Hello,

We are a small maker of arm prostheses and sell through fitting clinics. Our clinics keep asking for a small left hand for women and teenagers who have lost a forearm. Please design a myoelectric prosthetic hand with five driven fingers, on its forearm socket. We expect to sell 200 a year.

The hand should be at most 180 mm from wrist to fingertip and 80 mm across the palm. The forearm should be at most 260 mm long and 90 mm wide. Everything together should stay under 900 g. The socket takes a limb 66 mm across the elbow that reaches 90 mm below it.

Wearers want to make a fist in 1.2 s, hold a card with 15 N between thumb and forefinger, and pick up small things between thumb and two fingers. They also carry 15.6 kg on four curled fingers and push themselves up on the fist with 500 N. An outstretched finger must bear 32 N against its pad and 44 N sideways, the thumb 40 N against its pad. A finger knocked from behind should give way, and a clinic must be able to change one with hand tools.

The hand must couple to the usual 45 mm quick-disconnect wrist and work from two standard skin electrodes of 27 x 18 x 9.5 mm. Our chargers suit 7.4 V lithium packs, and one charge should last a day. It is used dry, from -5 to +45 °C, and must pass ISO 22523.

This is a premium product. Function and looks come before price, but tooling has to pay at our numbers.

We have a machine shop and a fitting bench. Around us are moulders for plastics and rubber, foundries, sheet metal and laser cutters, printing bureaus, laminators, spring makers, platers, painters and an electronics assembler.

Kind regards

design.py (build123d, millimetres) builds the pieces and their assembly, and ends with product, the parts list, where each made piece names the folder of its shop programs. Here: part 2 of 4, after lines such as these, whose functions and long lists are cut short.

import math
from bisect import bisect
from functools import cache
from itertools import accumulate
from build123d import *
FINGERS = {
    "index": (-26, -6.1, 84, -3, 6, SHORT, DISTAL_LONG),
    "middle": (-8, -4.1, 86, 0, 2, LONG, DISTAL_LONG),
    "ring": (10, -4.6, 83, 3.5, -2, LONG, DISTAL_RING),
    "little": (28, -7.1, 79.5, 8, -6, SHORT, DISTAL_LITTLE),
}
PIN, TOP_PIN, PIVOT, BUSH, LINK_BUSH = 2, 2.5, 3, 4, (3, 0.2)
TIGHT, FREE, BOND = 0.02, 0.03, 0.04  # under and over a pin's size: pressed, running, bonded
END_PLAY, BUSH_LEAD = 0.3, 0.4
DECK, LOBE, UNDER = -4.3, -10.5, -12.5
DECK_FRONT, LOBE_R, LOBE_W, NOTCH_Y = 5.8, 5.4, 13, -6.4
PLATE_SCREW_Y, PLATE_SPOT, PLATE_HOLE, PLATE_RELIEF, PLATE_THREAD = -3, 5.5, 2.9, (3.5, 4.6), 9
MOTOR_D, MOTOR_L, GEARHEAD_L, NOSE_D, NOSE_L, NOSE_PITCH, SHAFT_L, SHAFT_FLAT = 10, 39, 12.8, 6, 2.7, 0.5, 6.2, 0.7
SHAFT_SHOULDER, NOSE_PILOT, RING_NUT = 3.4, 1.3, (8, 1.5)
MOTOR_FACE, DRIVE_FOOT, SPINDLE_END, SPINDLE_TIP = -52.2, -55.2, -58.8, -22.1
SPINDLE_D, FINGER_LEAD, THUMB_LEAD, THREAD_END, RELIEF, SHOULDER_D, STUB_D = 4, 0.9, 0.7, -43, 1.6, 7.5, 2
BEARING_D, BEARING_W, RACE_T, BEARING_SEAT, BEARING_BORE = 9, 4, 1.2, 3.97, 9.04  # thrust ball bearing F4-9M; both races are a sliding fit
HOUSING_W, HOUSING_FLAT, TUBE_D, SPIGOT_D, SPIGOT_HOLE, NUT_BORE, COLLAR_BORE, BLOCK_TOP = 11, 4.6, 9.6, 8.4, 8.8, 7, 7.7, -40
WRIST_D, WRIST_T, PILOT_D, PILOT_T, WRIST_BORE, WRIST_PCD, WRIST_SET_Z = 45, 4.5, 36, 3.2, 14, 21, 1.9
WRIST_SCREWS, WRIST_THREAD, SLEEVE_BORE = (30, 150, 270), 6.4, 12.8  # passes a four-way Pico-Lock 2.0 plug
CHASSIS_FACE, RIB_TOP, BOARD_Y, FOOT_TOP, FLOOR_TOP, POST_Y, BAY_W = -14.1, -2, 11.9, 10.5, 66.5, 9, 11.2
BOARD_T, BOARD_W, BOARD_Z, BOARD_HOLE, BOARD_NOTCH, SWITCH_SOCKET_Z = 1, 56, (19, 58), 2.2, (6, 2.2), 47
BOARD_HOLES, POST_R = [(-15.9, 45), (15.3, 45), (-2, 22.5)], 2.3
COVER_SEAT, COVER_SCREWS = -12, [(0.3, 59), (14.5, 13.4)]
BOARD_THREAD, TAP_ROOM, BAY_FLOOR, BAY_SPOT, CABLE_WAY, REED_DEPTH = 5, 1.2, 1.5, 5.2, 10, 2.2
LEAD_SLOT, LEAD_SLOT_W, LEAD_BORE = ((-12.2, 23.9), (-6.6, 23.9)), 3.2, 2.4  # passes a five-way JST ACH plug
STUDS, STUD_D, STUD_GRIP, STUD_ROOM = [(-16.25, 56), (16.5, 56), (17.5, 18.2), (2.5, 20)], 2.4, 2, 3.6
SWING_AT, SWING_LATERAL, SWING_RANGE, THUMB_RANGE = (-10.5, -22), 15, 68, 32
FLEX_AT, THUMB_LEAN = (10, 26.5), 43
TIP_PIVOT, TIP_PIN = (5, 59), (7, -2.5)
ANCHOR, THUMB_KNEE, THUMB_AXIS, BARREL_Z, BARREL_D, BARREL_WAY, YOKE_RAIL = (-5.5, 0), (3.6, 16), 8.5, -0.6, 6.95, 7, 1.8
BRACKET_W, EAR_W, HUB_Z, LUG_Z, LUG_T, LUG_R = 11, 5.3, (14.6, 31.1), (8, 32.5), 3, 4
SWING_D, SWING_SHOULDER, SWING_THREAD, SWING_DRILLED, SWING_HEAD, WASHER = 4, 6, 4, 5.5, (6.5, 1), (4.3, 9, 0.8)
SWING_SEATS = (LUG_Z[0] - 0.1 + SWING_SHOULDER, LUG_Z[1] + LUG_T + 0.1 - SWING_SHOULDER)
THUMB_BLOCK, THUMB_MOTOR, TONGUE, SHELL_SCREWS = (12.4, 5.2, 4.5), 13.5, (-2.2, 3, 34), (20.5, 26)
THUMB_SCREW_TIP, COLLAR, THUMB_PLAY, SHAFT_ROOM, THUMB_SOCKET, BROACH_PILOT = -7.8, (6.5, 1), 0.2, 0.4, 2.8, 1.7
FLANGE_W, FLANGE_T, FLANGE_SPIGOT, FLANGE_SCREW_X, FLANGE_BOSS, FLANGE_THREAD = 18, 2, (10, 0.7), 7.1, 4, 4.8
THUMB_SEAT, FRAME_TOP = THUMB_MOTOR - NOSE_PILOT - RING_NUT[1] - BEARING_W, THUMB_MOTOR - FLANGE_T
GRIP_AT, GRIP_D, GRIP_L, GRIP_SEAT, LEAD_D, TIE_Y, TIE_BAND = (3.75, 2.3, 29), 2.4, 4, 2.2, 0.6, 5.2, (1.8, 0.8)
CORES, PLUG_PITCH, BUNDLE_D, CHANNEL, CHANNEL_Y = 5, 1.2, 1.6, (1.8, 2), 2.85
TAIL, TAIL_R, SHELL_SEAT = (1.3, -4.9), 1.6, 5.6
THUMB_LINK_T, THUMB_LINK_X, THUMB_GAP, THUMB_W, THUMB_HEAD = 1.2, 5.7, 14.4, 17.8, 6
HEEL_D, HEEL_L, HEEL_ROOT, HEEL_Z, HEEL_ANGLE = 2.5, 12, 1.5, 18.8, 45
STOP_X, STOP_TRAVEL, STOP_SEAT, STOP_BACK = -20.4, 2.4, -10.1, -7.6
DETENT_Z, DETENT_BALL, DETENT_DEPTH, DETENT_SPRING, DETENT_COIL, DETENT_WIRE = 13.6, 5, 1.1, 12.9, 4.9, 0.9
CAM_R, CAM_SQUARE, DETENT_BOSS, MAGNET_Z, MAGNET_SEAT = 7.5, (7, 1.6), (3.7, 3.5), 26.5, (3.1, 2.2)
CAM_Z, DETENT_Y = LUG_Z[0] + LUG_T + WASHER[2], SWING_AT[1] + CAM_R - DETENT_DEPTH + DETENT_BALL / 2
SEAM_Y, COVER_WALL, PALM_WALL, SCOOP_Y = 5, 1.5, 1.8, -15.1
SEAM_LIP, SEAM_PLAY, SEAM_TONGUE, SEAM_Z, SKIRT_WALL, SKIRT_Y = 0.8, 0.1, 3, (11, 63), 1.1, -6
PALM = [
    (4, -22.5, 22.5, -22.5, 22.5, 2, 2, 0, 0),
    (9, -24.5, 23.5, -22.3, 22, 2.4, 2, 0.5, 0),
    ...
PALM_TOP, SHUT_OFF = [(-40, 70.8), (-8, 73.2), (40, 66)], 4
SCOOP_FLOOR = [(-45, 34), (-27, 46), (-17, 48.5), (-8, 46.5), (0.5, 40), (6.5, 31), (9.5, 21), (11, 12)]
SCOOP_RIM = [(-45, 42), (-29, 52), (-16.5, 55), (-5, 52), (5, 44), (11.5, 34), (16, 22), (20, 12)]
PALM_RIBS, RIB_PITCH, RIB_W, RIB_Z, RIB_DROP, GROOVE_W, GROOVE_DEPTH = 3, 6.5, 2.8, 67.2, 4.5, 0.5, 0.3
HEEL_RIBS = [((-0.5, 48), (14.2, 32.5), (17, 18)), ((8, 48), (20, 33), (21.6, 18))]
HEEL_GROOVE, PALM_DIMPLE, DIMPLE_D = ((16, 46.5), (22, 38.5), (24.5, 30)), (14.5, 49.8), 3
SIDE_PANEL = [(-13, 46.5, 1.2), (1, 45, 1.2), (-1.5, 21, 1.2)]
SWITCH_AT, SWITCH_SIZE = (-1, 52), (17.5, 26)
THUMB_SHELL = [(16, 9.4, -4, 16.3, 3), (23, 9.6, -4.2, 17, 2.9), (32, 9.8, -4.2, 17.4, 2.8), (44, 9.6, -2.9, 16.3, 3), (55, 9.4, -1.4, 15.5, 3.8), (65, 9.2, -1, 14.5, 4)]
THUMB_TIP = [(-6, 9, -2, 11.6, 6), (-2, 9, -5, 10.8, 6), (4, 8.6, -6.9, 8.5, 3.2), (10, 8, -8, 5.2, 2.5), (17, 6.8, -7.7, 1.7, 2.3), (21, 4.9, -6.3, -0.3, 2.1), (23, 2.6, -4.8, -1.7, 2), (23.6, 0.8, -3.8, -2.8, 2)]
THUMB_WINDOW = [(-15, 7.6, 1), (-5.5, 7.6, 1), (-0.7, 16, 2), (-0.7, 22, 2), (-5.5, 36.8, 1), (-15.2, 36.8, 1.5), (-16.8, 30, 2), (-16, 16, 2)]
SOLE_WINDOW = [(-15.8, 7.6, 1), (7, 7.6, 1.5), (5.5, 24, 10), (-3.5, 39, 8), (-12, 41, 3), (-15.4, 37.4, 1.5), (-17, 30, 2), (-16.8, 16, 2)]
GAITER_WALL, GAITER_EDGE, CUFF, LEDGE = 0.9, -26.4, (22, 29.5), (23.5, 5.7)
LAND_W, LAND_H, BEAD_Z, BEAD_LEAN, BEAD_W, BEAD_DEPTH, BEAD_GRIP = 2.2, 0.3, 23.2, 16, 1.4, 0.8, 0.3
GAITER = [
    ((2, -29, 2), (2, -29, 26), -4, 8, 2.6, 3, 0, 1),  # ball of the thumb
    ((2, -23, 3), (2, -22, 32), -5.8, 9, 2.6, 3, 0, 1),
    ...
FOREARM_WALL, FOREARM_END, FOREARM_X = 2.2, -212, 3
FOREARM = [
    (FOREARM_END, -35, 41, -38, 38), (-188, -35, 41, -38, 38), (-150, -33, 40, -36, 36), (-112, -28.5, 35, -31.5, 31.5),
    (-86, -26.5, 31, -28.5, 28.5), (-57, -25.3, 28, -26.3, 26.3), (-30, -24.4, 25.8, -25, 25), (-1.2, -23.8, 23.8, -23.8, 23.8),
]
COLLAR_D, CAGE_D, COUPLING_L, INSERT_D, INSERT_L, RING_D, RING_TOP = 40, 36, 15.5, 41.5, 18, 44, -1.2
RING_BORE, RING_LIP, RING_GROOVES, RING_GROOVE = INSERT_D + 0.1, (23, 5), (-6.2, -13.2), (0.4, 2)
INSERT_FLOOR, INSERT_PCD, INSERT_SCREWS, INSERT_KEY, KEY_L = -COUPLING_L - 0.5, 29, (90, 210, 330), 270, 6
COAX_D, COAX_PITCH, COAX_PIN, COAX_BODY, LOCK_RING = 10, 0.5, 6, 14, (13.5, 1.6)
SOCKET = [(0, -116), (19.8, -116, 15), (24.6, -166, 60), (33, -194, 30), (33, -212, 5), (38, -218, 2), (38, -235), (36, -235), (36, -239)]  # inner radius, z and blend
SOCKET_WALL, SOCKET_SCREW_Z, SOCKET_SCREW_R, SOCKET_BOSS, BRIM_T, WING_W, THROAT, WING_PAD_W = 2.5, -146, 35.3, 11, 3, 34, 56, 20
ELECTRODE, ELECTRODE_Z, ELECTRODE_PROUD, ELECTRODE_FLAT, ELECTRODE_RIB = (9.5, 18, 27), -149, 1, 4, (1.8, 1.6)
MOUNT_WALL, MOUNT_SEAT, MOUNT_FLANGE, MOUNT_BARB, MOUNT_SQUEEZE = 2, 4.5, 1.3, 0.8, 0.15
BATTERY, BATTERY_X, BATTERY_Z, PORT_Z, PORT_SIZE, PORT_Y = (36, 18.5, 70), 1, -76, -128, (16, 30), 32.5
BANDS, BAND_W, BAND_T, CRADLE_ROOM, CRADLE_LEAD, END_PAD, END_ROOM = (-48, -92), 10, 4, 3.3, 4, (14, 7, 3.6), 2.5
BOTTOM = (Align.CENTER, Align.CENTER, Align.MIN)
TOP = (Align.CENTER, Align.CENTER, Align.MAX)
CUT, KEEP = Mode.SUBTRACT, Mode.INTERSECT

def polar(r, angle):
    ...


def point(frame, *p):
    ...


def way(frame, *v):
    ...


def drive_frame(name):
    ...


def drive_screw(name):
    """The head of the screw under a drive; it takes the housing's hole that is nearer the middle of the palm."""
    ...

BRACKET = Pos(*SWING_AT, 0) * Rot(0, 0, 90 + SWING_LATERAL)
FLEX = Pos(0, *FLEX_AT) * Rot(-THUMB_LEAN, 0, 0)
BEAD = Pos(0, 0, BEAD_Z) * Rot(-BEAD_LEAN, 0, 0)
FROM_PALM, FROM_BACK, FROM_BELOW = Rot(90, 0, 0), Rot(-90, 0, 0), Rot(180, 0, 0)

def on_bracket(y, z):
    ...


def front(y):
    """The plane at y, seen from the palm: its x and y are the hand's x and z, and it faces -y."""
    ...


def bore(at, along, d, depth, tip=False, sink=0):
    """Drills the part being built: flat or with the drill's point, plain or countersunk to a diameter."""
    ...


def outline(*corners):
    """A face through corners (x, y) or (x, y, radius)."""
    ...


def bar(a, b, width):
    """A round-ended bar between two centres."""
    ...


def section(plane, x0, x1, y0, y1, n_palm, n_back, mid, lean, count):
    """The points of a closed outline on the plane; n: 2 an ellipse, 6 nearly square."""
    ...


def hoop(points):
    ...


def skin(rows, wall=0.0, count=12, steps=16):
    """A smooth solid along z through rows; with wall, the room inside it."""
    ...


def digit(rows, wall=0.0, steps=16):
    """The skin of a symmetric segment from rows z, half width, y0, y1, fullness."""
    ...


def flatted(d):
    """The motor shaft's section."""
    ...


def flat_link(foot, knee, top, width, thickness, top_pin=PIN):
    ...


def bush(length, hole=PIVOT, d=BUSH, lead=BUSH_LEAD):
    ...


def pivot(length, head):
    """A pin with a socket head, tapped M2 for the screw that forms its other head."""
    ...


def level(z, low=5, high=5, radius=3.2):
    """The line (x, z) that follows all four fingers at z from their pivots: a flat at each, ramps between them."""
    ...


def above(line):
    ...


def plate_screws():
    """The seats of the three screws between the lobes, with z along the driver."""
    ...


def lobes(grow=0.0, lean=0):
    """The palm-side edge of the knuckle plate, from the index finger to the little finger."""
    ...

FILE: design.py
def make_chassis():
    """A tray for the four drives, with ribs up to the knuckle plate, a foot on the wrist and the thumb's lugs."""
    sx, sy = SWING_AT
    with BuildPart() as chassis:
        with BuildSketch(front(BOARD_Y)):
            add(outline((-13, WRIST_T), (13, WRIST_T), (22, 19, 5), (25, 29, 5), (25, 39, 4), (22, 47, 8), (22, 80), (-20.5, 80), (-20.5, 49, 8), (-26.5, 41, 4), (-26.5, 30, 4), (-23, 15, 3), (-18.5, 10, 3)))
            add(above(level(UNDER)), mode=CUT)
        extrude(amount=BOARD_Y - CHASSIS_FACE)
        with BuildSketch(front(BOARD_Y)):  # down to the ribs, round the foot and the posts
            add(outline((-40, FOOT_TOP), (40, FOOT_TOP), (40, 63), (-40, 63)))
            with Locations(*BOARD_HOLES):
                Circle(POST_R, mode=CUT)
        extrude(amount=BOARD_Y - RIB_TOP, mode=CUT)
        with BuildSketch(front(BOARD_Y)):
            add(outline((-40, 55), (40, 55), (40, 80), (-40, 80)))
        extrude(amount=BOARD_Y - POST_Y, mode=CUT)
        with BuildSketch(front(NOTCH_Y)):  # under the palm cover's top edge
            add(outline((-40, FLOOR_TOP), (40, FLOOR_TOP), (40, 80), (-40, 80)))
        extrude(amount=10, mode=CUT)
        for name in FINGERS:  # drive bays; the end wall backs the spindle
            frame, end = drive_frame(name), SPINDLE_END - 0.15
            with BuildSketch(Plane(frame * Pos(0, -HOUSING_W / 2, 0) * FROM_PALM)):
                left, right = (12 if name == "index" else BAY_W / 2), (12 if name == "little" else BAY_W / 2)
                add(outline((-left, end, 2.6), (right, end, 2.6), (right, 0), (-left, 0)))
                add(bar((-3.6, end + 2.6), (3.6, end + 2.6), 5.2))
            extrude(amount=-30, mode=CUT)
            if name in ("middle", "ring"):
                with BuildSketch(Plane(frame * FROM_PALM)):
                    add(bar((0, -35), (0, -20), 8))
                extrude(amount=20, mode=CUT)
            bore(drive_screw(name), (0, 1, 0), 2.2, 2, sink=4.5)
            bore(drive_screw(name), (0, -1, 0), BAY_SPOT, 5)
        with BuildSketch(front(BOARD_Y)):  # seat of the stop screw's nut
            add(outline((-30, HEEL_Z - 3.6), (STOP_X + STOP_TRAVEL + 4.3, HEEL_Z - 3.6, 2.6), (STOP_X + STOP_TRAVEL + 4.3, HEEL_Z + 3.6, 2.6), (-30, HEEL_Z + 3.6)))
        extrude(amount=BOARD_Y - STOP_BACK, mode=CUT)
        edge = sx + polar(HEEL_ROOT + HEEL_L - 0.25, HEEL_ANGLE)[0] + polar(HEEL_D / 2, HEEL_ANGLE)[1]
        with BuildSketch(front(STOP_SEAT)):  # window for the heel pin; its edge is the outer stop
            add(outline((-30, HEEL_Z - 3.7), (STOP_X + 5, HEEL_Z - 3.7, 1.6), (STOP_X + 7, HEEL_Z - 1.8), (edge, HEEL_Z - 1.8, 1.6), (edge, HEEL_Z + 1.8, 1.6), (STOP_X + 7, HEEL_Z + 1.8), (STOP_X + 5, HEEL_Z + 3.7, 1.6), (-30, HEEL_Z + 3.7)))
        extrude(amount=5, mode=CUT)
        with BuildSketch(front(STOP_BACK - 0.5)):
            add(bar((sx - 5, HEEL_Z), (sx + 6, HEEL_Z), 3.4))
        extrude(amount=5, mode=CUT)
        with BuildSketch(front(BOARD_Y)):  # the slot in which the stop screw is set
            add(bar((-32, HEEL_Z), (STOP_X + STOP_TRAVEL, HEEL_Z), 4.3))
        extrude(amount=30, mode=CUT)
        with BuildSketch(front(CHASSIS_FACE + REED_DEPTH)):  # pocket for the reed switch and the leads' bends
            low, high = LEAD_SLOT[0][1] - LEAD_SLOT_W / 2, MAGNET_Z + 1.6
            add(outline((sx - 3.3, low, 1.6), (sx + 9.5, low, 1.6), (sx + 9.5, high, 1.6), (sx - 3.3, high, 1.6)))
        extrude(amount=3, mode=CUT)
        with BuildSketch(front(RIB_TOP)):
            add(bar(*LEAD_SLOT, LEAD_SLOT_W))
        extrude(amount=RIB_TOP - CHASSIS_FACE, mode=CUT)
        for z in LUG_Z:
            with BuildSketch(Plane.XY.offset(z)):
                add(outline((sx - LUG_R, CHASSIS_FACE), (sx - LUG_R, sy), (sx + LUG_R, sy), (sx + LUG_R, CHASSIS_FACE)))
                with Locations(SWING_AT):
                    Circle(LUG_R)
                    Circle((SWING_D + FREE) / 2, mode=CUT)
            extrude(amount=LUG_T)
        r, back = DETENT_BOSS
        with BuildSketch(front(back)):  # boss for the detent's spring
            add(outline((sx - r - 3.5, FOOT_TOP - 1), (sx + r + 3.5, FOOT_TOP - 1), (sx + r + 3.5, FOOT_TOP), (sx + r, FOOT_TOP, 3.1), (sx + r, DETENT_Z + r, 3.4), (sx - r, DETENT_Z + r, 3.4), (sx - r, FOOT_TOP, 3.1), (sx - r - 3.5, FOOT_TOP)))
        extrude(amount=back - RIB_TOP)
        bore((sx, CHASSIS_FACE, DETENT_Z), (0, 1, 0), DETENT_BALL + 0.1, DETENT_Y + DETENT_BALL / 2 + DETENT_SPRING - CHASSIS_FACE)
        bore((0, 0, WRIST_T), (0, 0, 1), WRIST_BORE, CABLE_WAY)
        for angle in WRIST_SCREWS:
            bore((*polar(WRIST_PCD / 2, angle), WRIST_T), (0, 0, 1), 3, FOOT_TOP - WRIST_T)
        bore((0, -WRIST_PCD / 2, WRIST_T), (0, 0, 1), 3, WRIST_THREAD)
        bore((0, -WRIST_PCD / 2, WRIST_T), (0, 0, 1), 2.5, WRIST_THREAD + TAP_ROOM, tip=True)
        for seat in plate_screws():
            down = way(seat, 0, 0, -1)
            bore(point(seat, 0, 0, 2), down, *PLATE_RELIEF)
            bore(seat.position, down, 2.5, PLATE_THREAD)
            bore(seat.position, down, 2.05, PLATE_THREAD + TAP_ROOM, tip=True)
        for x, z in BOARD_HOLES:
            bore((x, BOARD_Y, z), (0, -1, 0), 2, BOARD_THREAD)
            bore((x, BOARD_Y, z), (0, -1, 0), 1.6, BOARD_THREAD + TAP_ROOM, tip=True)
        for x, z in STUDS:
            bore((x, CHASSIS_FACE, z), (0, 1, 0), STUD_D, RIB_TOP - CHASSIS_FACE, sink=STUD_D + 1)
            bore((x, RIB_TOP, z), (0, -1, 0), STUD_ROOM, RIB_TOP - CHASSIS_FACE - STUD_GRIP)
        for x, z in COVER_SCREWS:
            bore((x, CHASSIS_FACE, z), (0, 1, 0), 2.4, RIB_TOP - CHASSIS_FACE)
            bore((x, CHASSIS_FACE, z), (0, 1, 0), 4.5, COVER_SEAT - CHASSIS_FACE)
    return chassis.part


def make_wrist_plate():
    with BuildPart() as plate:
        Cylinder(WRIST_D / 2, WRIST_T, align=BOTTOM)
        chamfer(plate.edges().sort_by(Axis.Z)[0], 0.4)
        bore((0, 0, 0), (0, 0, 1), PILOT_D, PILOT_T)
        Hole(WRIST_BORE / 2)
        with PolarLocations(WRIST_PCD / 2, 3, WRIST_SCREWS[0]):
            Hole(1.7)
        bore((0, -WRIST_D / 2, WRIST_SET_Z), (0, 1, 0), 2, 5)
    return plate.part


@cache
def palm_skin(wall=0.0):
    return skin(PALM, wall, count=20)


def scoop(wall=0.0, ledge=LEDGE[1]):
    """The hollow in which the thumb swings, above a ledge on the wrist plate."""
    faces, foot = [], ledge - 2 * wall
    for y, curve in ((SCOOP_Y, SCOOP_FLOOR), (SCOOP_Y - 10, SCOOP_RIM)):
        line = [Vector(x + wall / 2, y + wall, z + wall / 2) for x, z in curve] + [Vector(curve[-1][0] - 0.5 + wall / 2, y + wall, foot)]
        corner = Vector(line[0].X, y + wall, foot)
        faces.append(Wire([Edge.make_spline(line, parameters=list(range(len(line)))), Edge.make_line(line[-1], corner), Edge.make_line(corner, line[0])]))
    return Solid.make_loft(faces, ruled=True)


def under_arch(drop, foot, y):
    """All in front of y between a height and the palm's top edge, lowered by drop."""
    with BuildPart() as zone:
        with BuildSketch(front(y)):
            with BuildLine():
                arch = ThreePointArc(*[(x, z - drop) for x, z in PALM_TOP])
                Polyline(arch @ 1, (PALM_TOP[2][0], foot), (PALM_TOP[0][0], foot), arch @ 0)
            make_face()
        extrude(amount=40, dir=(0, -1, 0))
    return zone.part


@cache
def heel_rib(*points):
    with BuildSketch() as rib:
        SlotArc(Edge.make_three_point_arc(*points), RIB_W + GROOVE_W)
        SlotArc(Edge.make_three_point_arc(*points), RIB_W - GROOVE_W, mode=CUT)
    return rib.face()


@cache
def palm_outside():
    with BuildPart() as grooves:
        with BuildSketch(front(1)):  # three ribs across the palm
            for z in (RIB_Z - k * RIB_PITCH + side * RIB_W / 2 for k in range(PALM_RIBS) for side in (1, -1)):
                with BuildLine():
                    upper, lower = (ThreePointArc((-40, z + dz - RIB_DROP), (0, z + dz), (40, z + dz - RIB_DROP)) for dz in (GROOVE_W / 2, -GROOVE_W / 2))
                    Line(upper @ 0, lower @ 0)
                    Line(upper @ 1, lower @ 1)
                make_face()
        extrude(amount=26, dir=(0, -1, 0))
        with BuildSketch(front(-8)):  # two ribs round the ball of the thumb, and a groove beside them under a dimple
            add([heel_rib(*points) for points in HEEL_RIBS])
            SlotArc(Edge.make_three_point_arc(*HEEL_GROOVE), GROOVE_W)
            with Locations(PALM_DIMPLE):
                Circle(DIMPLE_D / 2)
        extrude(amount=17, dir=(0, -1, 0))
        with BuildSketch(Plane.YZ.offset(25)):  # panel on the hand's edge
            add(outline(*SIDE_PANEL))
            offset(amount=-GROOVE_W, mode=CUT)
        extrude(amount=12)
        add(palm_skin(GROOVE_DEPTH), mode=CUT)
    with BuildPart() as outside:
        add(palm_skin())
        add(under_arch(0, WRIST_T, SEAM_Y), mode=KEEP)
        add(scoop(), mode=CUT)
        with BuildSketch(front(SCOOP_Y)):  # the land to which the gaiter is bonded; beside it, under the thumb, the sole lifts as the thumb swings
            add(outline(*SOLE_WINDOW))
            offset(amount=LAND_W)
        extrude(amount=LAND_H)
        add(grooves.part, mode=CUT)
    return outside.part


def seam_zone(start, end, grow=0.0):
    """Both edges of the hand between two values of y."""
    return Solid.make_box(90, end - start, SEAM_Z[1] - SEAM_Z[0] + 2 * grow, Plane(origin=(-45, start, SEAM_Z[0] - grow)))


def palm_tongues():
    """The rubber's two edges are tucked into grooves in the back cover."""
    with BuildPart() as tongues:
        add(palm_skin(SEAM_LIP + SEAM_PLAY))
        add(seam_zone(SEAM_Y, SEAM_Y + SEAM_TONGUE), mode=KEEP)
    return tongues.part


@cache
def palm_room():
    r = STUD_D / 2  # barbed studs button the cover to the chassis
    stud = turned((0, -9), (2.3, -9), (2.3, 0), (r, 0), (r, STUD_GRIP), (r + 0.45, STUD_GRIP), (r + 0.45, STUD_GRIP + 0.6), (r - 0.3, STUD_GRIP + 2.2), (0, STUD_GRIP + 2.2))
    with BuildPart() as room:
        add(palm_skin(PALM_WALL))
        add(under_arch(COVER_WALL, 0, SEAM_Y + SEAM_TONGUE + 1), mode=KEEP)
        add(scoop(CHASSIS_FACE - SCOOP_Y), mode=CUT)
        with Locations(*[Pos(x, CHASSIS_FACE, z) * FROM_BACK for x, z in STUDS]):
            add(stud, mode=CUT)
    return room.part


def palm_windows():
    """The openings for the knuckle plate and the thumb's lugs; the plate's widens toward the seam."""
    edge = lobes(0.15, SHUT_OFF)
    with BuildPart() as clear:
        with BuildSketch(front(edge[-1][1])) as sill:
            add(above(level(UNDER - 0.1)))
            add(outline((-31.5, 69), (28, 64), (28, 80), (-31.5, 80)))
        extrude(amount=20)
        extrude(sill.sketch, amount=20, dir=(0, *polar(1, -SHUT_OFF)))
    with BuildPart() as windows:
        with BuildSketch(Plane.XY.offset(60)):
            add(outline((-40, edge[0][1]), *edge, (40, edge[-1][1]), (40, SEAM_Y + 2), (-40, SEAM_Y + 2)))
        extrude(amount=18)
        add(clear.part, mode=KEEP)
        with BuildSketch(front(CHASSIS_FACE + 1)):
            add(outline(*THUMB_WINDOW))
        extrude(amount=CHASSIS_FACE + 1 - SCOOP_Y + LAND_H)
    return windows.part


def make_palm_cover():
    with BuildPart() as cover:
        add(palm_outside())
        add(palm_tongues())
        add(palm_room(), mode=CUT)
        add(palm_windows(), mode=CUT)
    return cover.part


def switch_zone(grow=0.0):
    with BuildPart() as zone:
        with BuildSketch(front(25)):
            with Locations(SWITCH_AT):
                Ellipse(SWITCH_SIZE[0] / 2 + grow, SWITCH_SIZE[1] / 2 + grow)
        extrude(amount=12)
        add(palm_skin(0.5), mode=CUT)
    return zone.part


def make_back_cover():
    bosses = [Pos(x, RIB_TOP, z) * FROM_BACK for x, z in COVER_SCREWS]
    floor, skirt = SEAM_Y + SEAM_TONGUE + 0.3, PALM_WALL + SEAM_PLAY
    with BuildPart() as relief:  # over the sockets and the sounder at the board's two edges
        with Locations(*[Pos(side * BOARD_W / 2, BOARD_Y - 1, sum(BOARD_Z) / 2) * FROM_BACK for side in (1, -1)]):
            Box(20, BOARD_Z[1] - BOARD_Z[0] + 2, 12, align=BOTTOM)
        add(palm_skin(SKIRT_WALL), mode=KEEP)
    with BuildPart() as room:
        add(palm_skin(COVER_WALL))
        add(seam_zone(SKIRT_Y, floor + SKIRT_WALL, 1.4), mode=CUT)
        add(palm_skin(skirt + SKIRT_WALL))
        add(relief.part)
        with Locations(*bosses):
            Cylinder(2.6, 30, align=BOTTOM, mode=CUT)
    with BuildPart() as cover:
        add(palm_skin())
        with BuildSketch(front(30)):
            add(outline((-41, WRIST_T), (41, WRIST_T), (41, 80), (-41, 80)))
            add(above(level(UNDER - 0.2)), mode=CUT)
        extrude(amount=30 - SEAM_Y, mode=KEEP)
        add(palm_skin(SEAM_LIP) & seam_zone(SKIRT_Y, floor, 0.3), mode=CUT)  # grooves for the rubber's tongues
        add(palm_skin(skirt) & seam_zone(SKIRT_Y, floor + 0.5, 1.4))  # skirts that back the rubber and guard the gears
        add(room.part, mode=CUT)
        add(switch_zone(0.2), mode=CUT)
        with BuildSketch(front(25)):  # slot for the switch's tail
            with Locations((SWITCH_AT[0], SWITCH_AT[1] - 7)):
                SlotOverall(6, 3)
        extrude(amount=10, mode=CUT)
        with Locations(*bosses):
            Cylinder(2.6, SEAM_Y - RIB_TOP, align=BOTTOM)
            Cylinder(0.85, 8, align=BOTTOM, mode=CUT)
    return cover.part


def make_program_switch():
    with BuildPart() as switch:
        add(switch_zone())
        add(palm_skin(-0.3), mode=KEEP)
    return switch.part


def board_outline():
    """Corners (x, z) in the hand."""
    half, (low, high), (wide, deep), boss = BOARD_W / 2, BOARD_Z, BOARD_NOTCH, COVER_SCREWS[0][0]
    side = [(half - 7, low), (half - 2.5, low + 10), (half, low + 24), (half, high)]
    notch = [(boss + wide / 2, high), (boss + wide / 4, high - deep), (boss - wide / 4, high - deep), (boss - wide / 2, high)]  # clears the back cover's boss
    return [*side, *notch, *((-x, z) for x, z in side[::-1])]


def make_control_board():
    with BuildPart() as board:
        with BuildSketch():
            add(outline(*[(x, -z) for x, z in board_outline()]))
            with Locations(*[(x, -z) for x, z in BOARD_HOLES]):
                Circle(BOARD_HOLE / 2, mode=CUT)
        extrude(amount=BOARD_T)
    return board.part


# ---------------------------------------------------------------- thumb

def hub_frame(angle, z):
    """On the bracket's hub, with z pointing outward at an angle from the hand's +x."""
    return Pos(0, 0, z) * Rot(0, 0, angle - 90 - SWING_LATERAL) * Rot(0, 90, 0)


def barrel_z(angle):
    """Where the barrel nut lies on its screw at a flexion; the bracket's slot is square to the screw at half the range."""
    half, lean = math.radians(THUMB_RANGE / 2), math.radians(THUMB_RANGE / 2 - angle)
    return (THUMB_AXIS * (math.sin(lean) - math.sin(half)) + BARREL_Z * math.cos(half)) / math.cos(lean)


def make_thumb_bracket():
    r, (low, high), edge = BRACKET_W / 2, HUB_Z, THUMB_BLOCK[2] - 0.2
    barrel, outward = Vector(on_bracket(THUMB_AXIS, BARREL_Z)), Vector(polar(1, THUMB_RANGE / 2 - THUMB_LEAN))
    with BuildPart() as bracket:
        with BuildSketch(Plane.YZ):
            add(outline((0, low), (19.6, low, 3.5), (*on_bracket(THUMB_AXIS + 6.8, edge), 4.4), (*on_bracket(1, edge), 5), (7.2, high + 3, 1.6), (LUG_R + 0.5, high + 1.2, 1), (LUG_R + 0.5, high), (0, high)))
        extrude(amount=r, both=True)
        with Locations((0, 0, low)):
            Cylinder(r, high - low, align=BOTTOM)
        with BuildSketch(Plane.XY.offset(low)):
            add(outline((-EAR_W / 2 - 0.05, 3.6, 1.6), (EAR_W / 2 + 0.05, 3.6, 1.6), (EAR_W / 2 + 0.05, 30), (-EAR_W / 2 - 0.05, 30)))
        extrude(amount=30, mode=CUT)
        with BuildSketch(Plane.XY.offset(CAM_Z)):  # square for the detent cam
            RectangleRounded(CAM_SQUARE[0], *CAM_SQUARE)
        extrude(amount=low - CAM_Z)
        with BuildSketch(Plane.YZ):
            add(bar(tuple(barrel - outward * 0.3), tuple(barrel + outward * 1.8), BARREL_WAY))
            with Locations(FLEX_AT):
                Circle((PIVOT - TIGHT) / 2)
            with Locations(on_bracket(*ANCHOR)):
                Circle((PIN + FREE) / 2)
        extrude(amount=r, both=True, mode=CUT)
        for z, seat, along in zip((CAM_Z, high), SWING_SEATS, (1, -1)):
            bore((0, 0, z), (0, 0, along), SWING_D, abs(seat - z))
            bore((0, 0, seat), (0, 0, along), 3, SWING_THREAD + 0.8)
            bore((0, 0, seat), (0, 0, along), 2.5, SWING_DRILLED, tip=True)
        frame = hub_frame(HEEL_ANGLE, HEEL_Z)
        bore(point(frame, 0, 0, r), way(frame, 0, 0, -1), HEEL_D - TIGHT, r - HEEL_ROOT)
        bore(point(frame, 0, 0, r), way(frame, 0, 0, -1), HEEL_D - 0.2, r - HEEL_ROOT + 0.6, tip=True)
        frame = hub_frame(90, MAGNET_Z)
        bore(point(frame, 0, 0, r), way(frame, 0, 0, -1), *MAGNET_SEAT, tip=True)
        bore((0, -r, on_bracket(*TAIL)[1]), (0, 1, 0), 3, 10)
    return bracket.part


def cam_notches():
    """Each notch of 90 degrees from flank to flank, by way of its root."""
    root = DETENT_Y - SWING_AT[1] - DETENT_BALL / math.sqrt(2)
    return [[tuple(point(hub_frame(angle, 0), 0, side, root + abs(side)))[:2] for side in (4, 0, -4)] for angle in (90, 90 - SWING_RANGE)]


def make_detent_cam():
    """The ball's 44 N in either notch hold 0.5 N m, and the friction washers about 0.1 N m more: 9 N on the open thumb's tip."""
    with BuildPart() as cam:
        with BuildSketch(Plane.XY.offset(CAM_Z)):
            Circle(CAM_R)
            RectangleRounded(CAM_SQUARE[0] + BOND, CAM_SQUARE[0] + BOND, CAM_SQUARE[1], mode=CUT)
            for a, root, b in cam_notches():
                add(outline(a, (*root, 1.6), b), mode=CUT)
        extrude(amount=HUB_Z[0] - CAM_Z)
    return cam.part


def make_thumb_frame():
    """Its yoke guides the barrel nut, so that the screw bears thrust only; the yoke's end is the closing stop."""
    (width, shoulder, under), closed = THUMB_BLOCK, barrel_z(THUMB_RANGE)
    yoke, outer, floor = BARREL_WAY / 2 + YOKE_RAIL, THUMB_AXIS + width / 2, THUMB_SEAT - COLLAR[1] - THUMB_PLAY
    face, down = (0, THUMB_AXIS, FRAME_TOP), (0, 0, -1)
    with BuildPart() as frame:
        with BuildSketch(Plane.YZ):  # ear with its stop tail and yoke, and the tongue that carries the shell
            add(outline((-3.6, 0), (3.6, 0), (3.6, FRAME_TOP), (TONGUE[1], FRAME_TOP), (TONGUE[1], TONGUE[2], 1), (TONGUE[0], TONGUE[2], 1), (TONGUE[0], THUMB_MOTOR + 2)))
            Circle(3.6)
            add(bar((0, 0), TAIL, 2 * TAIL_R))
            add(outline((0, under), tuple(Vector(TAIL) + polar(TAIL_R - 0.01, 232))[:2], (THUMB_AXIS - 2.2, closed - yoke, 4), (THUMB_AXIS + yoke, closed - yoke, 5), (THUMB_AXIS + yoke, under - 3, 4), (outer, under)))
            add(bar((THUMB_AXIS, closed + (BARREL_WAY - BARREL_D) / 2), (THUMB_AXIS, BARREL_Z + 0.5), BARREL_WAY), mode=CUT)
        extrude(amount=EAR_W / 2, both=True)
        for start, end, w in ((TONGUE[1] - 0.8, outer, BRACKET_W), (shoulder, outer, width), (THUMB_AXIS - FLANGE_BOSS / 2, THUMB_AXIS + FLANGE_BOSS / 2, FLANGE_W)):
            with BuildSketch(Plane.YZ):  # bearing block, narrower where the links pass, with two bosses for the collar's screws
                add(outline((start, under), (end, under), (end, FRAME_TOP), (start, FRAME_TOP)))
            extrude(amount=w / 2, both=True)
        with BuildSketch(Plane.YZ):  # cutter relief beside the collar's seat
            with Locations((TONGUE[1] + 0.9, FRAME_TOP + 1.2)):
                Circle(1.6)
        extrude(amount=width / 2, both=True, mode=CUT)
        bore((EAR_W / 2, 0, 0), (-1, 0, 0), BUSH, EAR_W, sink=BUSH + 0.6)
        bore(face, down, FLANGE_SPIGOT[0], FLANGE_SPIGOT[1] + 0.2)
        bore(face, down, BEARING_BORE, FRAME_TOP - floor)  # the spindle's collar meets this floor when the thumb is pushed from behind
        bore(face, down, SPINDLE_D + 0.2, FRAME_TOP - BARREL_Z)
        for side in (1, -1):
            bore((side * FLANGE_SCREW_X, *face[1:]), down, 2, FLANGE_THREAD)
            bore((side * FLANGE_SCREW_X, *face[1:]), down, 1.6, FRAME_TOP - under)
        for z in SHELL_SCREWS:
            bore((EAR_W / 2, 0, z), (-1, 0, 0), 2.3, EAR_W)
    return frame.part


def make_motor_collar():
    """The thumb motor is piloted in it and held by a ring nut, with its lead turned to the tongue. The nut backs the thrust bearing, and two screws take the thrust."""
    (d, length), half, end = FLANGE_SPIGOT, FLANGE_W / 2, FLANGE_BOSS / 2
    side = [(2.8, TONGUE[1] + 0.2 - THUMB_AXIS, 4), (half, -end + 0.4, 1.5), (half, end - 0.4, 1.5), (3.4, THUMB_BLOCK[0] / 2, 4)]
    with BuildPart() as collar:
        with BuildSketch():
            add(outline(*side, *((-x, y, r) for x, y, r in side[::-1])))
        extrude(amount=-FLANGE_T)
        Cylinder((d - FREE) / 2, FLANGE_T + length, align=TOP)
        chamfer(collar.edges().sort_by(Axis.Z)[0], 0.3)
        Hole((NOSE_D + FREE) / 2)
        bore((0, 0, -NOSE_PILOT), (0, 0, -1), RING_NUT[0] + 0.4, FLANGE_T)
        with GridLocations(2 * FLANGE_SCREW_X, 0, 2, 1):
            Hole(1.1)
    return collar.part


def make_thumb_spindle():
    r, top, under = SPINDLE_D / 2, THUMB_MOTOR - SHAFT_SHOULDER - SHAFT_ROOM, THUMB_SEAT - COLLAR[1]
    with BuildPart() as spindle:
        with BuildSketch(Plane.XZ):
            add(outline((0, THUMB_SCREW_TIP), (r - 0.5, THUMB_SCREW_TIP), (r, THUMB_SCREW_TIP + 0.5), (r, under - RELIEF), (r - 0.5, under - RELIEF), (r - 0.5, under), (COLLAR[0] / 2, under), (COLLAR[0] / 2, THUMB_SEAT), (BEARING_SEAT / 2, THUMB_SEAT), (BEARING_SEAT / 2, top - 0.3), (r - 0.3, top), (0, top)))
        revolve(axis=Axis.Z)
        with BuildSketch(Plane.XY.offset(top)):
            add(flatted(PIN + BOND))
        extrude(amount=-THUMB_SOCKET, mode=CUT)
        bore(((BROACH_PILOT - PIN) / 2, 0, top), (0, 0, -1), BROACH_PILOT, THUMB_SOCKET + 0.6, tip=True)
    return spindle.part


def make_barrel_nut():
    with BuildPart() as nut:
        Cylinder(BARREL_D / 2, BRACKET_W)
        chamfer(nut.edges().filter_by(GeomType.CIRCLE), 0.3)
        bore((4, 0, 0), (-1, 0, 0), SPINDLE_D, 8)
    return nut.part


def tip_pin():
    return TIP_PIVOT[0] + TIP_PIN[0], TIP_PIVOT[1] + TIP_PIN[1]


def make_thumb_link():
    return flat_link(ANCHOR, THUMB_KNEE, tip_pin(), 3.6, THUMB_LINK_T)


def make_thumb_bush():
    return bush(EAR_W - 0.1, PIVOT + FREE)


def make_tip_bush():
    return bush(THUMB_GAP - END_PLAY)


def make_thumb_pivot():
    return pivot(THUMB_W, THUMB_HEAD)


def cuff_bead(width, depth):
    """The gaiter's cuff has a bead, which is stretched and bonded into a groove round the thumb's shells."""
    with BuildPart() as bead:
        with Locations(BEAD * Pos(0, THUMB_AXIS - 2, 0)):
            Box(28, 28, width)
        add(digit(THUMB_SHELL, depth), mode=CUT)
    return bead.part

@cache
def thumb_shell():
    y, z = TIP_PIVOT
    with BuildPart() as shell:
        add(digit(THUMB_SHELL))
        with BuildSketch(Plane.YZ):  # ears for the tip, and the notch in the back
            add(outline((-8, 0), (20, 0), (20, z - 16), (y + 6.5, z - 15, 2), (y + 4.3, z - 6, 4), (y + 4.3, z), (y - 4.3, z), (-8, z - 6)))
            with Locations(TIP_PIVOT):
                Circle(4.3)
        extrude(amount=12, both=True, mode=KEEP)
        for height, low, high in ((15, 0.6, 7.8), (46, 6.5, 13), (z + 6, 6.5, 14)):  # room for the links
            with BuildSketch(Plane.XY.offset(height)):
                add(outline((-THUMB_GAP / 2, low), (THUMB_GAP / 2, low), (THUMB_GAP / 2, high), (-THUMB_GAP / 2, high)))
        loft(ruled=True, mode=CUT)
        for height, low in ((15, TONGUE[0]), (TONGUE[2] + 1, TONGUE[0]), (z - 4, 0.4)):  # room for tongue, motor and lead
            with BuildSketch(Plane.XY.offset(height)):
                add(outline((-5.4, low, 2.6), (5.4, low, 2.6), (5.4, THUMB_AXIS + 5.6, 3.5), (-5.4, THUMB_AXIS + 5.6, 3.5)))
        loft(ruled=True, mode=CUT)
        with Locations((0, y, z - 7)):
            Box(THUMB_GAP, 30, 20, align=BOTTOM, mode=CUT)
        bore((12, y, z), (-1, 0, 0), PIVOT, 24)
        for side in (1, -1):
            bore((side * THUMB_W / 2, y, z), (side, 0, 0), THUMB_HEAD + 0.4, 2)
        for side in (1, -1):  # pads that grip the frame's tongue
            with BuildSketch(Plane.YZ.offset(side * EAR_W / 2)):
                add(outline((TONGUE[0], 17.5), (1.6, 17.5), (2.8, 24), (2.8, 29), (TONGUE[0], 29)))
            extrude(amount=side * 2.95)
        with Locations(Pos(EAR_W / 2, GRIP_AT[1], GRIP_AT[2] + GRIP_L / 2) * Rot(0, 90, 0)):  # clamps the sleeve of the motor's lead on the tongue
            Box(GRIP_L + 2, GRIP_SEAT + 1.6, 2.85, align=BOTTOM)
            Box(GRIP_L + 0.2, GRIP_SEAT, GRIP_SEAT, align=BOTTOM, mode=CUT)
        with BuildSketch(Plane.YZ.offset(EAR_W / 2)):  # channel for the lead's five cores, behind the screws and through the clamp
            run = [(CHANNEL_Y, THUMB_SHELL[0][0]), (CHANNEL_Y, SHELL_SCREWS[1]), GRIP_AT[1:], (GRIP_AT[1], TONGUE[2] + 1)]
            for start, end in zip(run, run[1:]):
                add(bar(start, end, CHANNEL[0]))
        extrude(amount=CHANNEL[1], mode=CUT)
        add(cuff_bead(BEAD_W + 0.2, BEAD_DEPTH), mode=CUT)
        for height in SHELL_SCREWS:
            bore((0, 0, height), (-1, 0, 0), 1.7, 7.7)
            bore((0, 0, height), (1, 0, 0), 2.4, 10)
            bore((SHELL_SEAT, 0, height), (1, 0, 0), 4.5, 6)
    return shell.part


def thumb_half(keep):
    with BuildPart() as half:
        add(thumb_shell())
        split(bisect_by=Plane.YZ, keep=keep)
    return half.part


def make_thumb_shell_front():
    return thumb_half(Keep.BOTTOM)


def make_thumb_shell_back():
    return thumb_half(Keep.TOP)


@cache
def thumb_tip_skin():
    return digit(THUMB_TIP, steps=20)


def thumb_pad_zone():
    """What is rubber on the thumb's tip: the pad, and the key that shows in a window on each side."""
    with BuildPart() as zone:
        with BuildSketch(Plane.YZ):
            add(outline((-12, 4.8), (-4.4, 4.8, 0.8), (-5, 12.5, 3), (-2.6, 17, 3), (3, 20.5), (3, 26), (-12, 26)))
            with Locations((-1.7, 10.2)):
                Ellipse(4.4, 1.7, rotation=78)
        extrude(amount=10, both=True)
        with Locations((0, -4, 10)):
            Box(5, 5, 4)
    return zone.part


def make_thumb_tip():
    with BuildPart() as tip:
        add(thumb_tip_skin())
        add(thumb_pad_zone(), mode=CUT)
        with BuildSketch(Plane.YZ):
            add(outline((-12, 26), (-12, 4), (-6, 4), (-4, 0), (0, -4), (8, -5.6), (12, -5.6), (12, 26)))
            Circle(4)
        extrude(amount=10, both=True, mode=KEEP)
        for side in (1, -1):  # room for the shell's ears, and slots for the links under the heel
            with BuildSketch(Plane.YZ.offset(side * BRACKET_W / 2)):
                add(outline((-8, 4), (0, 0.4), (4.7, 0), (4.7, -7), (-8, -7)))
                Circle(4.7)
            extrude(amount=side * 5, mode=CUT)
            with BuildSketch(Plane.YZ.offset(side * BRACKET_W / 2)):
                add(outline((0, 0.2), (12, 0.2), (12, -7), (0, -7)))
            extrude(amount=side * (THUMB_LINK_T + 0.4), mode=CUT)
        bore((BRACKET_W / 2, 0, 0), (-1, 0, 0), BUSH - TIGHT, BRACKET_W, sink=BUSH + 0.6)
        bore((9, *TIP_PIN), (-1, 0, 0), LINK_BUSH[0] - TIGHT, 9 + THUMB_LINK_X)  # seat of the link pin's two bushes
        bore((0, *TIP_PIN), (-1, 0, 0), PIN, 9)  # to drive the pin out
    return tip.part


def make_thumb_pad():
    with BuildPart() as pad:
        add(thumb_tip_skin())
        add(thumb_pad_zone(), mode=KEEP)
    return pad.part


@cache
def gaiter_lines(steps=6):
    """Lines along the gaiter through its sections, which turn from upright in the palm to square across the thumb."""
    rings, lines = [], []
    for outer, inner, x0, x1, n_front, n_back, bow, crest in GAITER:
        a, b = Vector(0, *outer[1:]), Vector(0, *inner[1:])
        plane, half, points = Plane(origin=(a + b) / 2, x_dir=b - a, z_dir=(b - a).cross(Vector(1, 0, 0))), (b - a).length / 2, []
        mid, skew = (inner[0] + outer[0]) / 2, (inner[0] - outer[0]) / 2 / half
        for p in section(Plane.XY, -half, half, x0, x1, n_front, n_back, mid, 0, 14):
            rise = (p.Y - mid) / ((x0 if p.Y < mid else x1) - mid)
            points.append(plane.from_local_coords((p.X, p.Y + skew * p.X * (1 - rise), -bow * (1 - (p.X / half) ** 2) * (p.Y < mid))))
        rings.append([(p, plane.z_dir * crest) for p in points])
    for line in zip(*rings):
        points, ways = [p for p, _ in line], []
        for k, (p, normal) in enumerate(line):
            chords = [b - a for a, b in zip(points[max(k - 1, 0):], points[max(k, 1):k + 2])]
            ways.append((chords[0].normalized() + chords[-1].normalized()).normalized() * min(c.dot(normal) for c in chords))
        lines.append([
            a * (1 + 2 * t) * (1 - t) ** 2 + p * t * (1 - t) ** 2 + b * t * t * (3 - 2 * t) + q * t * t * (t - 1)
            for a, b, p, q in zip(points, points[1:], ways, ways[1:]) for t in (i / steps for i in range(steps))
        ] + points[-1:])
    return lines


def gaiter_skin(inward):
    lines, wires = gaiter_lines(), []
    last = len(lines[0]) - 1
    for k in range(last + 1):
        points = []
        for before, line, after in zip(lines[-1:] + lines, lines, lines[1:] + lines):
            normal = (line[min(k + 1, last)] - line[max(k - 1, 0)]).cross(after[k] - before[k]).normalized()
            if k in (0, last):  # the ends stay flat
                axis = (lines[7][k] - lines[0][k]).cross(lines[14][k] - lines[0][k]).normalized()
                normal += axis * ((k == 0) - normal.dot(axis))
            points.append(line[k] + normal * inward)
        wires.append(hoop(points[7:] + points[:7]))  # seam underneath
    return Solid.make_loft(wires)


@cache
def gaiter_boot(wall=0.0):
    """From the stepped cuff to the sole, which fills the palm's hollow up to its rim and is bonded to the land in it; with wall, the room inside."""
    palm, (r, ledge) = BRACKET.inverse(), LEDGE
    with BuildPart() as bed:
        with Locations((GAITER_EDGE + 30, SCOOP_Y + 5, 28)):
            Box(60, 28, 64)
        add(scoop(-LAND_H - 0.02 - wall, -10), mode=CUT)
        with Locations((0, 0, ledge + SEAM_PLAY + wall)):
            Cylinder(r + wall, 14, align=TOP)
    with BuildPart() as boot:
        add(gaiter_skin(wall - GAITER_WALL / 2))
        add(palm * bed.part, mode=CUT)
        if wall:
            add(FLEX * cuff_bead(BEAD_W, BEAD_DEPTH + BEAD_GRIP), mode=CUT)
            with BuildSketch(Plane(palm * front(SCOOP_Y - LAND_H - wall / 2).location)):
                add(outline(*SOLE_WINDOW))
            extrude(amount=3, dir=(1, 0, 0), both=True)
        else:
            with BuildSketch(Plane.YZ):
                add(outline(on_bracket(24, CUFF[0] - 0.4), (*on_bracket(7.5, CUFF[0]), 5), (*on_bracket(-0.5, CUFF[1]), 3), on_bracket(-10, CUFF[1] + 1), on_bracket(-10, 38), on_bracket(24, 38)))
            extrude(amount=15, both=True, mode=CUT)
    return boot.part


def make_thumb_gaiter():
    """When the thumb swings across, the three folds close in front and open behind, and the bonded sole stays put.
    Opposed, the rubber behind the thumb is stretched by up to 45%, a tenth of what it bears, and pulls on its bonds with about 16 N: 0.15 N m against the detent's 0.6."""
    with BuildPart() as gaiter:
        add(gaiter_boot())
        add(gaiter_boot(GAITER_WALL), mode=CUT)
    return gaiter.part


def make_detent_spring():
    with BuildPart() as spring:
        Cylinder(DETENT_COIL / 2, DETENT_SPRING, align=BOTTOM)
        Hole(DETENT_COIL / 2 - DETENT_WIRE)
    return spring.part


# ---------------------------------------------------------------- wrist and forearm

def turned(*corners):
    """A plain round part from its half section (r, z)."""
    with BuildPart() as part:
        with BuildSketch(Plane.XZ):
            add(outline(*corners))
        revolve(axis=Axis.Z)
    return part.part


def make_wrist_coupling():
    """The hand's half of the standard quick-disconnect wrist: pilot, collar and ball cage."""
    with BuildPart() as coupling:
        add(turned((COAX_D / 2 + 0.05, PILOT_T), (PILOT_D / 2 - 0.03, PILOT_T), (PILOT_D / 2 - 0.03, -0.1), (COLLAR_D / 2, -0.1), (COLLAR_D / 2, -4.6), (CAGE_D / 2 - 1, -4.6), (CAGE_D / 2 - 1, -7), (CAGE_D / 2, -7), (CAGE_D / 2, -COUPLING_L), (14, -COUPLING_L), (14, 0), (COAX_D / 2 + 0.05, 0)))
        with Locations((0, 0, -9.5)), PolarLocations(CAGE_D / 2 - 0.7, 18, 10):
            Sphere(1.5, rotation=(0, 0, 180))
        with PolarLocations(WRIST_PCD / 2, 3, WRIST_SCREWS[0]):
            Hole(1.7)
    return coupling.part


def make_coupling_insert():
    """The forearm's half of the wrist. It slides into the lamination ring over a key pin, and lifts out when its three screws are undone."""
    cage, foot, hole = CAGE_D / 2 + 0.03, RING_TOP - INSERT_L, COAX_D / 2 + 0.05
    with BuildPart() as insert:
        add(turned((INSERT_D / 2, RING_TOP), (COLLAR_D / 2 + 0.03, RING_TOP), (COLLAR_D / 2 + 0.03, -4.6), (cage, -4.6), (cage, -8.15), (cage + 0.8, -8.15), (cage + 0.8, -10.85), (cage, -10.85), (cage, INSERT_FLOOR), (hole, INSERT_FLOOR), (hole, foot), (INSERT_D / 2 - 0.5, foot), (INSERT_D / 2, foot + 0.5)))
        for angle in INSERT_SCREWS:
            bore((*polar(INSERT_PCD / 2, angle), INSERT_FLOOR), (0, 0, -1), 3.4, INSERT_FLOOR - foot, sink=6.72)
        bore((*polar(INSERT_PCD / 2, INSERT_KEY), foot), (0, 0, 1), PIN + 0.1, INSERT_FLOOR - foot, sink=PIN + 0.7)
    return insert.part


def make_coaxial_socket():
    top = PILOT_T + LOCK_RING[1]
    return turned((0, top), (COAX_D / 2, top), (COAX_D / 2, 0), (COAX_BODY / 2, 0), (COAX_BODY / 2, -14), (COAX_PIN / 2 + 0.02, -14), (COAX_PIN / 2 + 0.02, -1), (0, -1))


def make_coaxial_plug():
    foot, top = RING_TOP - INSERT_L, INSERT_FLOOR + LOCK_RING[1]
    return turned((0, -1.5), (COAX_PIN / 2, -1.5, 1), (COAX_PIN / 2, top), (COAX_D / 2, top), (COAX_D / 2, foot), (11, foot), (11, foot - 6), (0, foot - 6))


def ring_profile():
    """The lamination ring's outside from the wrist down, with two grooves for the bond."""
    r, foot, (deep, wide) = RING_D / 2, RING_TOP - INSERT_L - RING_LIP[1], RING_GROOVE
    grooves = [p for z in RING_GROOVES for p in ((r, z), (r - deep, z), (r - deep, z - wide), (r, z - wide))]
    return [(r, RING_TOP), *grooves, (r, foot)]


def make_lamination_ring():
    r, seat, (hole, lip) = RING_BORE / 2, RING_TOP - INSERT_L, RING_LIP
    with BuildPart() as sleeve:
        add(turned(*ring_profile(), (hole / 2, seat - lip), (hole / 2, seat), (r, seat), (r, RING_TOP - 0.4), (r + 0.4, RING_TOP)))
        for angle in INSERT_SCREWS:
            bore((*polar(INSERT_PCD / 2, angle), seat), (0, 0, -1), 3, lip)
        bore((*polar(INSERT_PCD / 2, INSERT_KEY), seat), (0, 0, -1), PIN - TIGHT, lip)
    return sleeve.part


@cache
def forearm_skin(wall=0.0):
    return skin([(*row, 2, 2, 0, 0) for row in FOREARM], wall, count=8)


def socket_screws():
    """On the forearm's skin, with z pointing outward."""
    return [Pos(FOREARM_X, 0, SOCKET_SCREW_Z) * Rot(0, 0, angle) * Pos(SOCKET_SCREW_R, 0, 0) * Rot(0, 90, 0) for angle in (45, 135, 225, 315)]


def brim(drop=0.0, *wing):
    """All beyond the trim line at the elbow, which is scooped on the palm side."""
    z = FOREARM_END + 2 - drop
    return outline((-45, z + 24), (-28, z + 20, 14), (-16, z, 14), *wing, (45, z), (45, z - 30), (-45, z - 30))


def battery_cradle():
    """Two pairs of ribs with ramped mouths, and a ledge at the wrist end; the leads pass between them. They touch only foam:
    the pack has 3.3 mm of room a side, and a swelling of 10% takes 0.9 of it."""
    w, d, h = BATTERY
    ledge = BATTERY_Z + h / 2 + END_ROOM
    with BuildPart() as cradle:
        for band, top in zip(BANDS, (ledge + 2.5, BANDS[1] + BAND_W / 2)):
            mouth = Plane(origin=(BATTERY_X, 0, band - BAND_W / 2 - CRADLE_LEAD))
            with BuildSketch(mouth):
                Rectangle(70, d + 2 * CRADLE_ROOM + 5)
                Rectangle(w - 2 * END_PAD[1], 40, mode=CUT)
            extrude(amount=top - mouth.origin.Z)
            for room, height, taper in ((CRADLE_ROOM, ledge - mouth.origin.Z, 0), (BAND_T + 0.4, CRADLE_LEAD, 20)):
                with BuildSketch(mouth):
                    add(battery_outline(room))
                extrude(amount=height, taper=taper, mode=CUT)
    return cradle.part


def make_forearm_shell():
    seat = INSERT_L + RING_LIP[1] - RING_TOP
    with BuildPart() as room:  # ring seat, battery cradle and port pad
        add(forearm_skin(FOREARM_WALL))
        Box(60, 60, seat + 3.3, align=TOP, mode=CUT)
        add(battery_cradle(), mode=CUT)
        with BuildSketch(front(PORT_Y - 4)):
            with Locations((FOREARM_X, PORT_Z)):
                SlotOverall(PORT_SIZE[1] + 4, PORT_SIZE[0] + 4, rotation=90)
        extrude(amount=-10, mode=CUT)
    with BuildPart() as shell:
        add(forearm_skin())
        add(room.part, mode=CUT)
        bore((0, 0, 0), (0, 0, -1), RING_D + 0.2, seat)
        bore((0, 0, 0), (0, 0, -1), RING_D - 4, seat + 5)
        for y, less in ((PORT_Y, -0.4), (PORT_Y - 6, 3.7)):
            with BuildSketch(front(y)):
                with Locations((FOREARM_X, PORT_Z)):
                    SlotOverall(PORT_SIZE[1] - less, PORT_SIZE[0] - less, rotation=90)
            extrude(amount=-10, mode=CUT)
        with BuildSketch(Plane.YZ):
            add(brim())
        extrude(amount=50, both=True, mode=CUT)
        for frame in socket_screws():
            bore(frame.position, way(frame, 0, 0, -1), 2.5, 4)
            bore(frame.position, way(frame, 0, 0, 1), 5, 2)
    return shell.part


def electrode_frames():
    """On the two flats of the socket's inner wall, with x pointing outward."""
    (r0, z0, _), (r1, z1, _) = SOCKET[1:3]
    slope = (r1 - r0) / (z0 - z1)
    return [Rot(0, 0, angle) * Pos(r0 + slope * (z0 - ELECTRODE_Z) - ELECTRODE_FLAT, 0, ELECTRODE_Z) * Rot(0, -math.degrees(math.atan(slope)), 0) for angle in (0, 180)]


def make_inner_socket():
    """The elbow passes between two wings without bending them, and their pads close in above its condyles; the brim bears the shell's end, so that no push loads the screws."""
    centred, tip, edge = Pos(-FOREARM_X, 0, 0), SOCKET[-1][1] + 2, FOREARM_END + 2 - BRIM_T
    with BuildPart() as bosses:
        with Locations(*[centred * frame for frame in socket_screws()]):
            Cylinder(SOCKET_BOSS / 2, 12, align=TOP)
        add(centred * forearm_skin(FOREARM_WALL + 0.03), mode=KEEP)
    with BuildPart() as rim:
        with BuildSketch(Plane.YZ):
            add(brim())
        extrude(amount=50, both=True)
        with Locations((0, 0, edge)):
            Cylinder(FOREARM[0][4], 40, align=BOTTOM, mode=KEEP)
            Cylinder(FOREARM[0][4] - FOREARM_WALL - 0.12, FOREARM[1][0] - edge, align=BOTTOM)
    limb = outline(*SOCKET[1:], *((-r, *rest) for r, *rest in SOCKET[:0:-1]))
    with BuildPart() as room:
        with BuildSketch(Plane.XZ):
            add(limb)
            split(bisect_by=Plane.YZ)
        revolve(axis=Axis.Z)
        for frame in electrode_frames():  # a flat as wide as the electrode's frame, with a ramp up to it
            with BuildSketch(Plane(frame * Plane.XZ.location)):
                add(outline((0, 40), (0, -23, 20), (12, -44), (12, 40)))
            extrude(amount=25, both=True, mode=CUT)
    with BuildPart() as socket:
        add(rim.part)
        with BuildSketch(Plane.XZ):
            add(limb)
            offset(amount=SOCKET_WALL)
            split(bisect_by=Plane.YZ)
        revolve(axis=Axis.Z)
        add(bosses.part)
        with Locations(*electrode_frames()):  # windows with a seat of even depth, a recess for the frame's flange and a flat for its barb
            add(electrode_slab(MOUNT_WALL + 3, 0, MOUNT_SEAT))
            for grow, start, end in ((0, -1, 10), (MOUNT_FLANGE, -1, MOUNT_FLANGE), (3.5, MOUNT_SEAT, 10)):
                add(electrode_slab(MOUNT_WALL + grow, start, end), mode=CUT)
        add(room.part, mode=CUT)
        with BuildSketch(Plane.YZ):
            add(brim(BRIM_T, (3 - WING_W / 2, tip, 6), (WING_W / 2 - 3, tip, 6), (WING_W / 2 + 3, edge, 8)))
        extrude(amount=50, both=True, mode=CUT)
        for frame in socket_screws():
            bore((centred * frame).position, way(frame, 0, 0, -1), 1.7, 10)
    return socket.part


def make_condyle_pad():
    """Skived to a gentle lead-in and a steep shoulder. An elbow of 66 mm squeezes it to half, with about 25 N; the wing's lip backs it."""
    (r, root, _), (_, lip) = SOCKET[5:7]
    with BuildPart() as pad:
        with BuildSketch(Plane.XZ):
            add(outline((r, root - 1), (r - 4, root - 1), (THROAT / 2 - 1.3, root - 3.5, 2.5), (r - 3, lip), (r, lip)))
        revolve(axis=Axis.Z)
        with Locations((r, 0, root)):
            Box(r, WING_PAD_W, 20, align=TOP, mode=KEEP)
    return pad.part


def electrode_slab(grow, start, end):
    """The electrode's outline, grown, between two depths in the socket's wall."""
    with BuildPart() as slab:
        with BuildSketch(Plane.YZ.offset(start)):
            RectangleRounded(ELECTRODE[1] + 2 * grow, ELECTRODE[2] + 2 * grow, 3 + grow)
        extrude(amount=end - start)
    return slab.part


def make_electrode():
    with BuildPart() as electrode:
        add(electrode_slab(0, -ELECTRODE_PROUD, ELECTRODE[0] - ELECTRODE_PROUD))
        fillet(electrode.edges().group_by(Axis.X)[0], 0.9)
        add(electrode_slab(MOUNT_BARB - MOUNT_SQUEEZE, ELECTRODE_RIB[0], sum(ELECTRODE_RIB)))
        with BuildSketch(Plane.YZ.offset(-ELECTRODE_PROUD)):
            with GridLocations(0, 9, 1, 3):
                RectangleRounded(12, 5, 1)
        extrude(amount=-0.3)
    return electrode.part


def make_electrode_mount():
    """A soft grommet, squeezed 13% between window and electrode to seal both. Its flange lies flush and bears the limb's push,
    its barb snaps behind the wall, and its groove holds the electrode's rib, so that the electrode gives and comes back."""
    with BuildPart() as mount:
        add(electrode_slab(MOUNT_WALL + MOUNT_FLANGE, 0, MOUNT_FLANGE))
        add(electrode_slab(MOUNT_WALL + MOUNT_SQUEEZE, 0, MOUNT_SEAT))
        add(electrode_slab(MOUNT_WALL + MOUNT_BARB, MOUNT_SEAT, MOUNT_SEAT + 1.6))
        chamfer(mount.edges().group_by(Axis.X)[-1], 1)
        add(electrode_slab(-MOUNT_SQUEEZE, 0, ELECTRODE[0]), mode=CUT)
        add(electrode_slab(MOUNT_BARB - MOUNT_SQUEEZE, ELECTRODE_RIB[0], sum(ELECTRODE_RIB)), mode=CUT)
    return mount.part


def battery_outline(grow=0.0):
    with BuildSketch() as sketch:
        RectangleRounded(BATTERY[0] + 2 * grow, BATTERY[1] + 2 * grow, 3 + grow)
    return sketch.face()


def make_battery():
    with BuildPart() as battery:
        extrude(battery_outline(), BATTERY[2] / 2, both=True)
    return battery.part


def make_charging_port():
    with BuildPart() as port:
        for less, depth in ((0, 1.6), (4, -6)):
            with BuildSketch():
                SlotOverall(PORT_SIZE[1] - less, PORT_SIZE[0] - less, rotation=90)
            extrude(amount=depth)
        with Locations((0, 6, 0)):
            Cylinder(4.5, 2.6, align=BOTTOM)
        bore((0, -7, 1.6), (0, 0, -1), 4, 6)
    return port.part


# ---------------------------------------------------------------- standard parts

def screw(d, length, key, *head):
    """A socket screw from its head's half section, which runs from the shank up to the top."""
    top = head[-1][1]
    with BuildPart() as part:
        add(turned((0, -length), (0.38 * d, -length), (d / 2, 0.12 * d - length), *head, (0, top)))
        with BuildSketch(Plane.XY.offset(top)):
            RegularPolygon(key / 2, 6, major_radius=False)
        extrude(amount=-0.7 * key, mode=CUT)
    return part.part


def pan_screw(d, length, head, height):
    with BuildPart() as part:
        add(turned((0, -length), (0.3 * d, -length), (d / 2, 0.3 * d - length), (d / 2, 0), (head / 2, 0), (head / 2, height / 2), (0.3 * head, height), (0, height)))
        with BuildSketch(Plane.XY.offset(height)):
            Rectangle(d, 0.5)
            Rectangle(0.5, d)
        extrude(amount=-0.9, mode=CUT)
    return part.part


def dowel(d, length):
    with BuildPart() as part:
        Cylinder(d / 2, length, align=BOTTOM)
        chamfer(part.edges().filter_by(GeomType.CIRCLE), min(0.1 * d, 0.3))
    return part.part


def ring(inner, outer, height):
    return turned((inner / 2, 0), (outer / 2, 0), (outer / 2, height), (inner / 2, height))


def make_running_race():
    """A thrust bearing's shaft washer, with the cage of balls on it."""
    r, top = BEARING_D / 2 - 0.1, BEARING_W - RACE_T - FREE
    return turned((SPINDLE_D / 2, 0), (r, 0), (r, RACE_T), (r - 0.2, RACE_T), (r - 0.2, top), (SPINDLE_D / 2, top))


def slotted_nut(d, outer, height):
    with BuildPart() as nut:
        add(ring(d, outer, height))
        with Locations((0, 0, height)):  # slots for the pin spanner
            Box(outer, 1, 1, mode=CUT)
    return nut.part


def make_cable_bush():
    foot = PILOT_T + LOCK_RING[1] + 0.2
    return turned((SLEEVE_BORE / 2, foot), (WRIST_BORE / 2 - 0.02, foot), (WRIST_BORE / 2 - 0.02, FOOT_TOP), (SLEEVE_BORE / 2, FOOT_TOP))


def make_cable_tie():
    """Drawn tight round a post of the board and the sleeve of the thumb's lead."""
    (width, t), r, apart = TIE_BAND, GRIP_SEAT / 2, POST_R + GRIP_SEAT / 2
    lean = math.degrees(math.acos((POST_R - r) / apart))
    with BuildPart() as tie:
        with Locations((-POST_R - t - 1, 0, 0)):
            Box(2.8, 3.4, 3.4)
        for grow, mode in ((t, Mode.ADD), (0, CUT)):
            (x0, y0), (x1, y1) = polar(POST_R + grow, lean), polar(r + grow, lean)
            with BuildSketch():
                with BuildLine():
                    large = ThreePointArc((x0, y0), (-POST_R - grow, 0), (x0, -y0))
                    small = ThreePointArc((apart + x1, y1), (apart + r + grow, 0), (apart + x1, -y1))
                    Line(large @ 0, small @ 0)
                    Line(large @ 1, small @ 1)
                make_face()
            extrude(amount=width / 2, both=True, mode=mode)
    return tie.part


def make_lead_bush():
    with BuildPart() as sleeve:  # a round sleeve that takes the slot's shape
        with BuildSketch(front(RIB_TOP + 0.5)):
            add(bar(*LEAD_SLOT, LEAD_SLOT_W - BOND))
            add(bar(*LEAD_SLOT, LEAD_BORE), mode=CUT)
        extrude(amount=RIB_TOP - CHASSIS_FACE - REED_DEPTH + 0.5)
    return sleeve.part


def make_battery_pad():
    with BuildPart() as pad:  # squeezed 30% by the inner socket or the cradle's ledge
        Box(*END_PAD, align=TOP)
    return pad.part
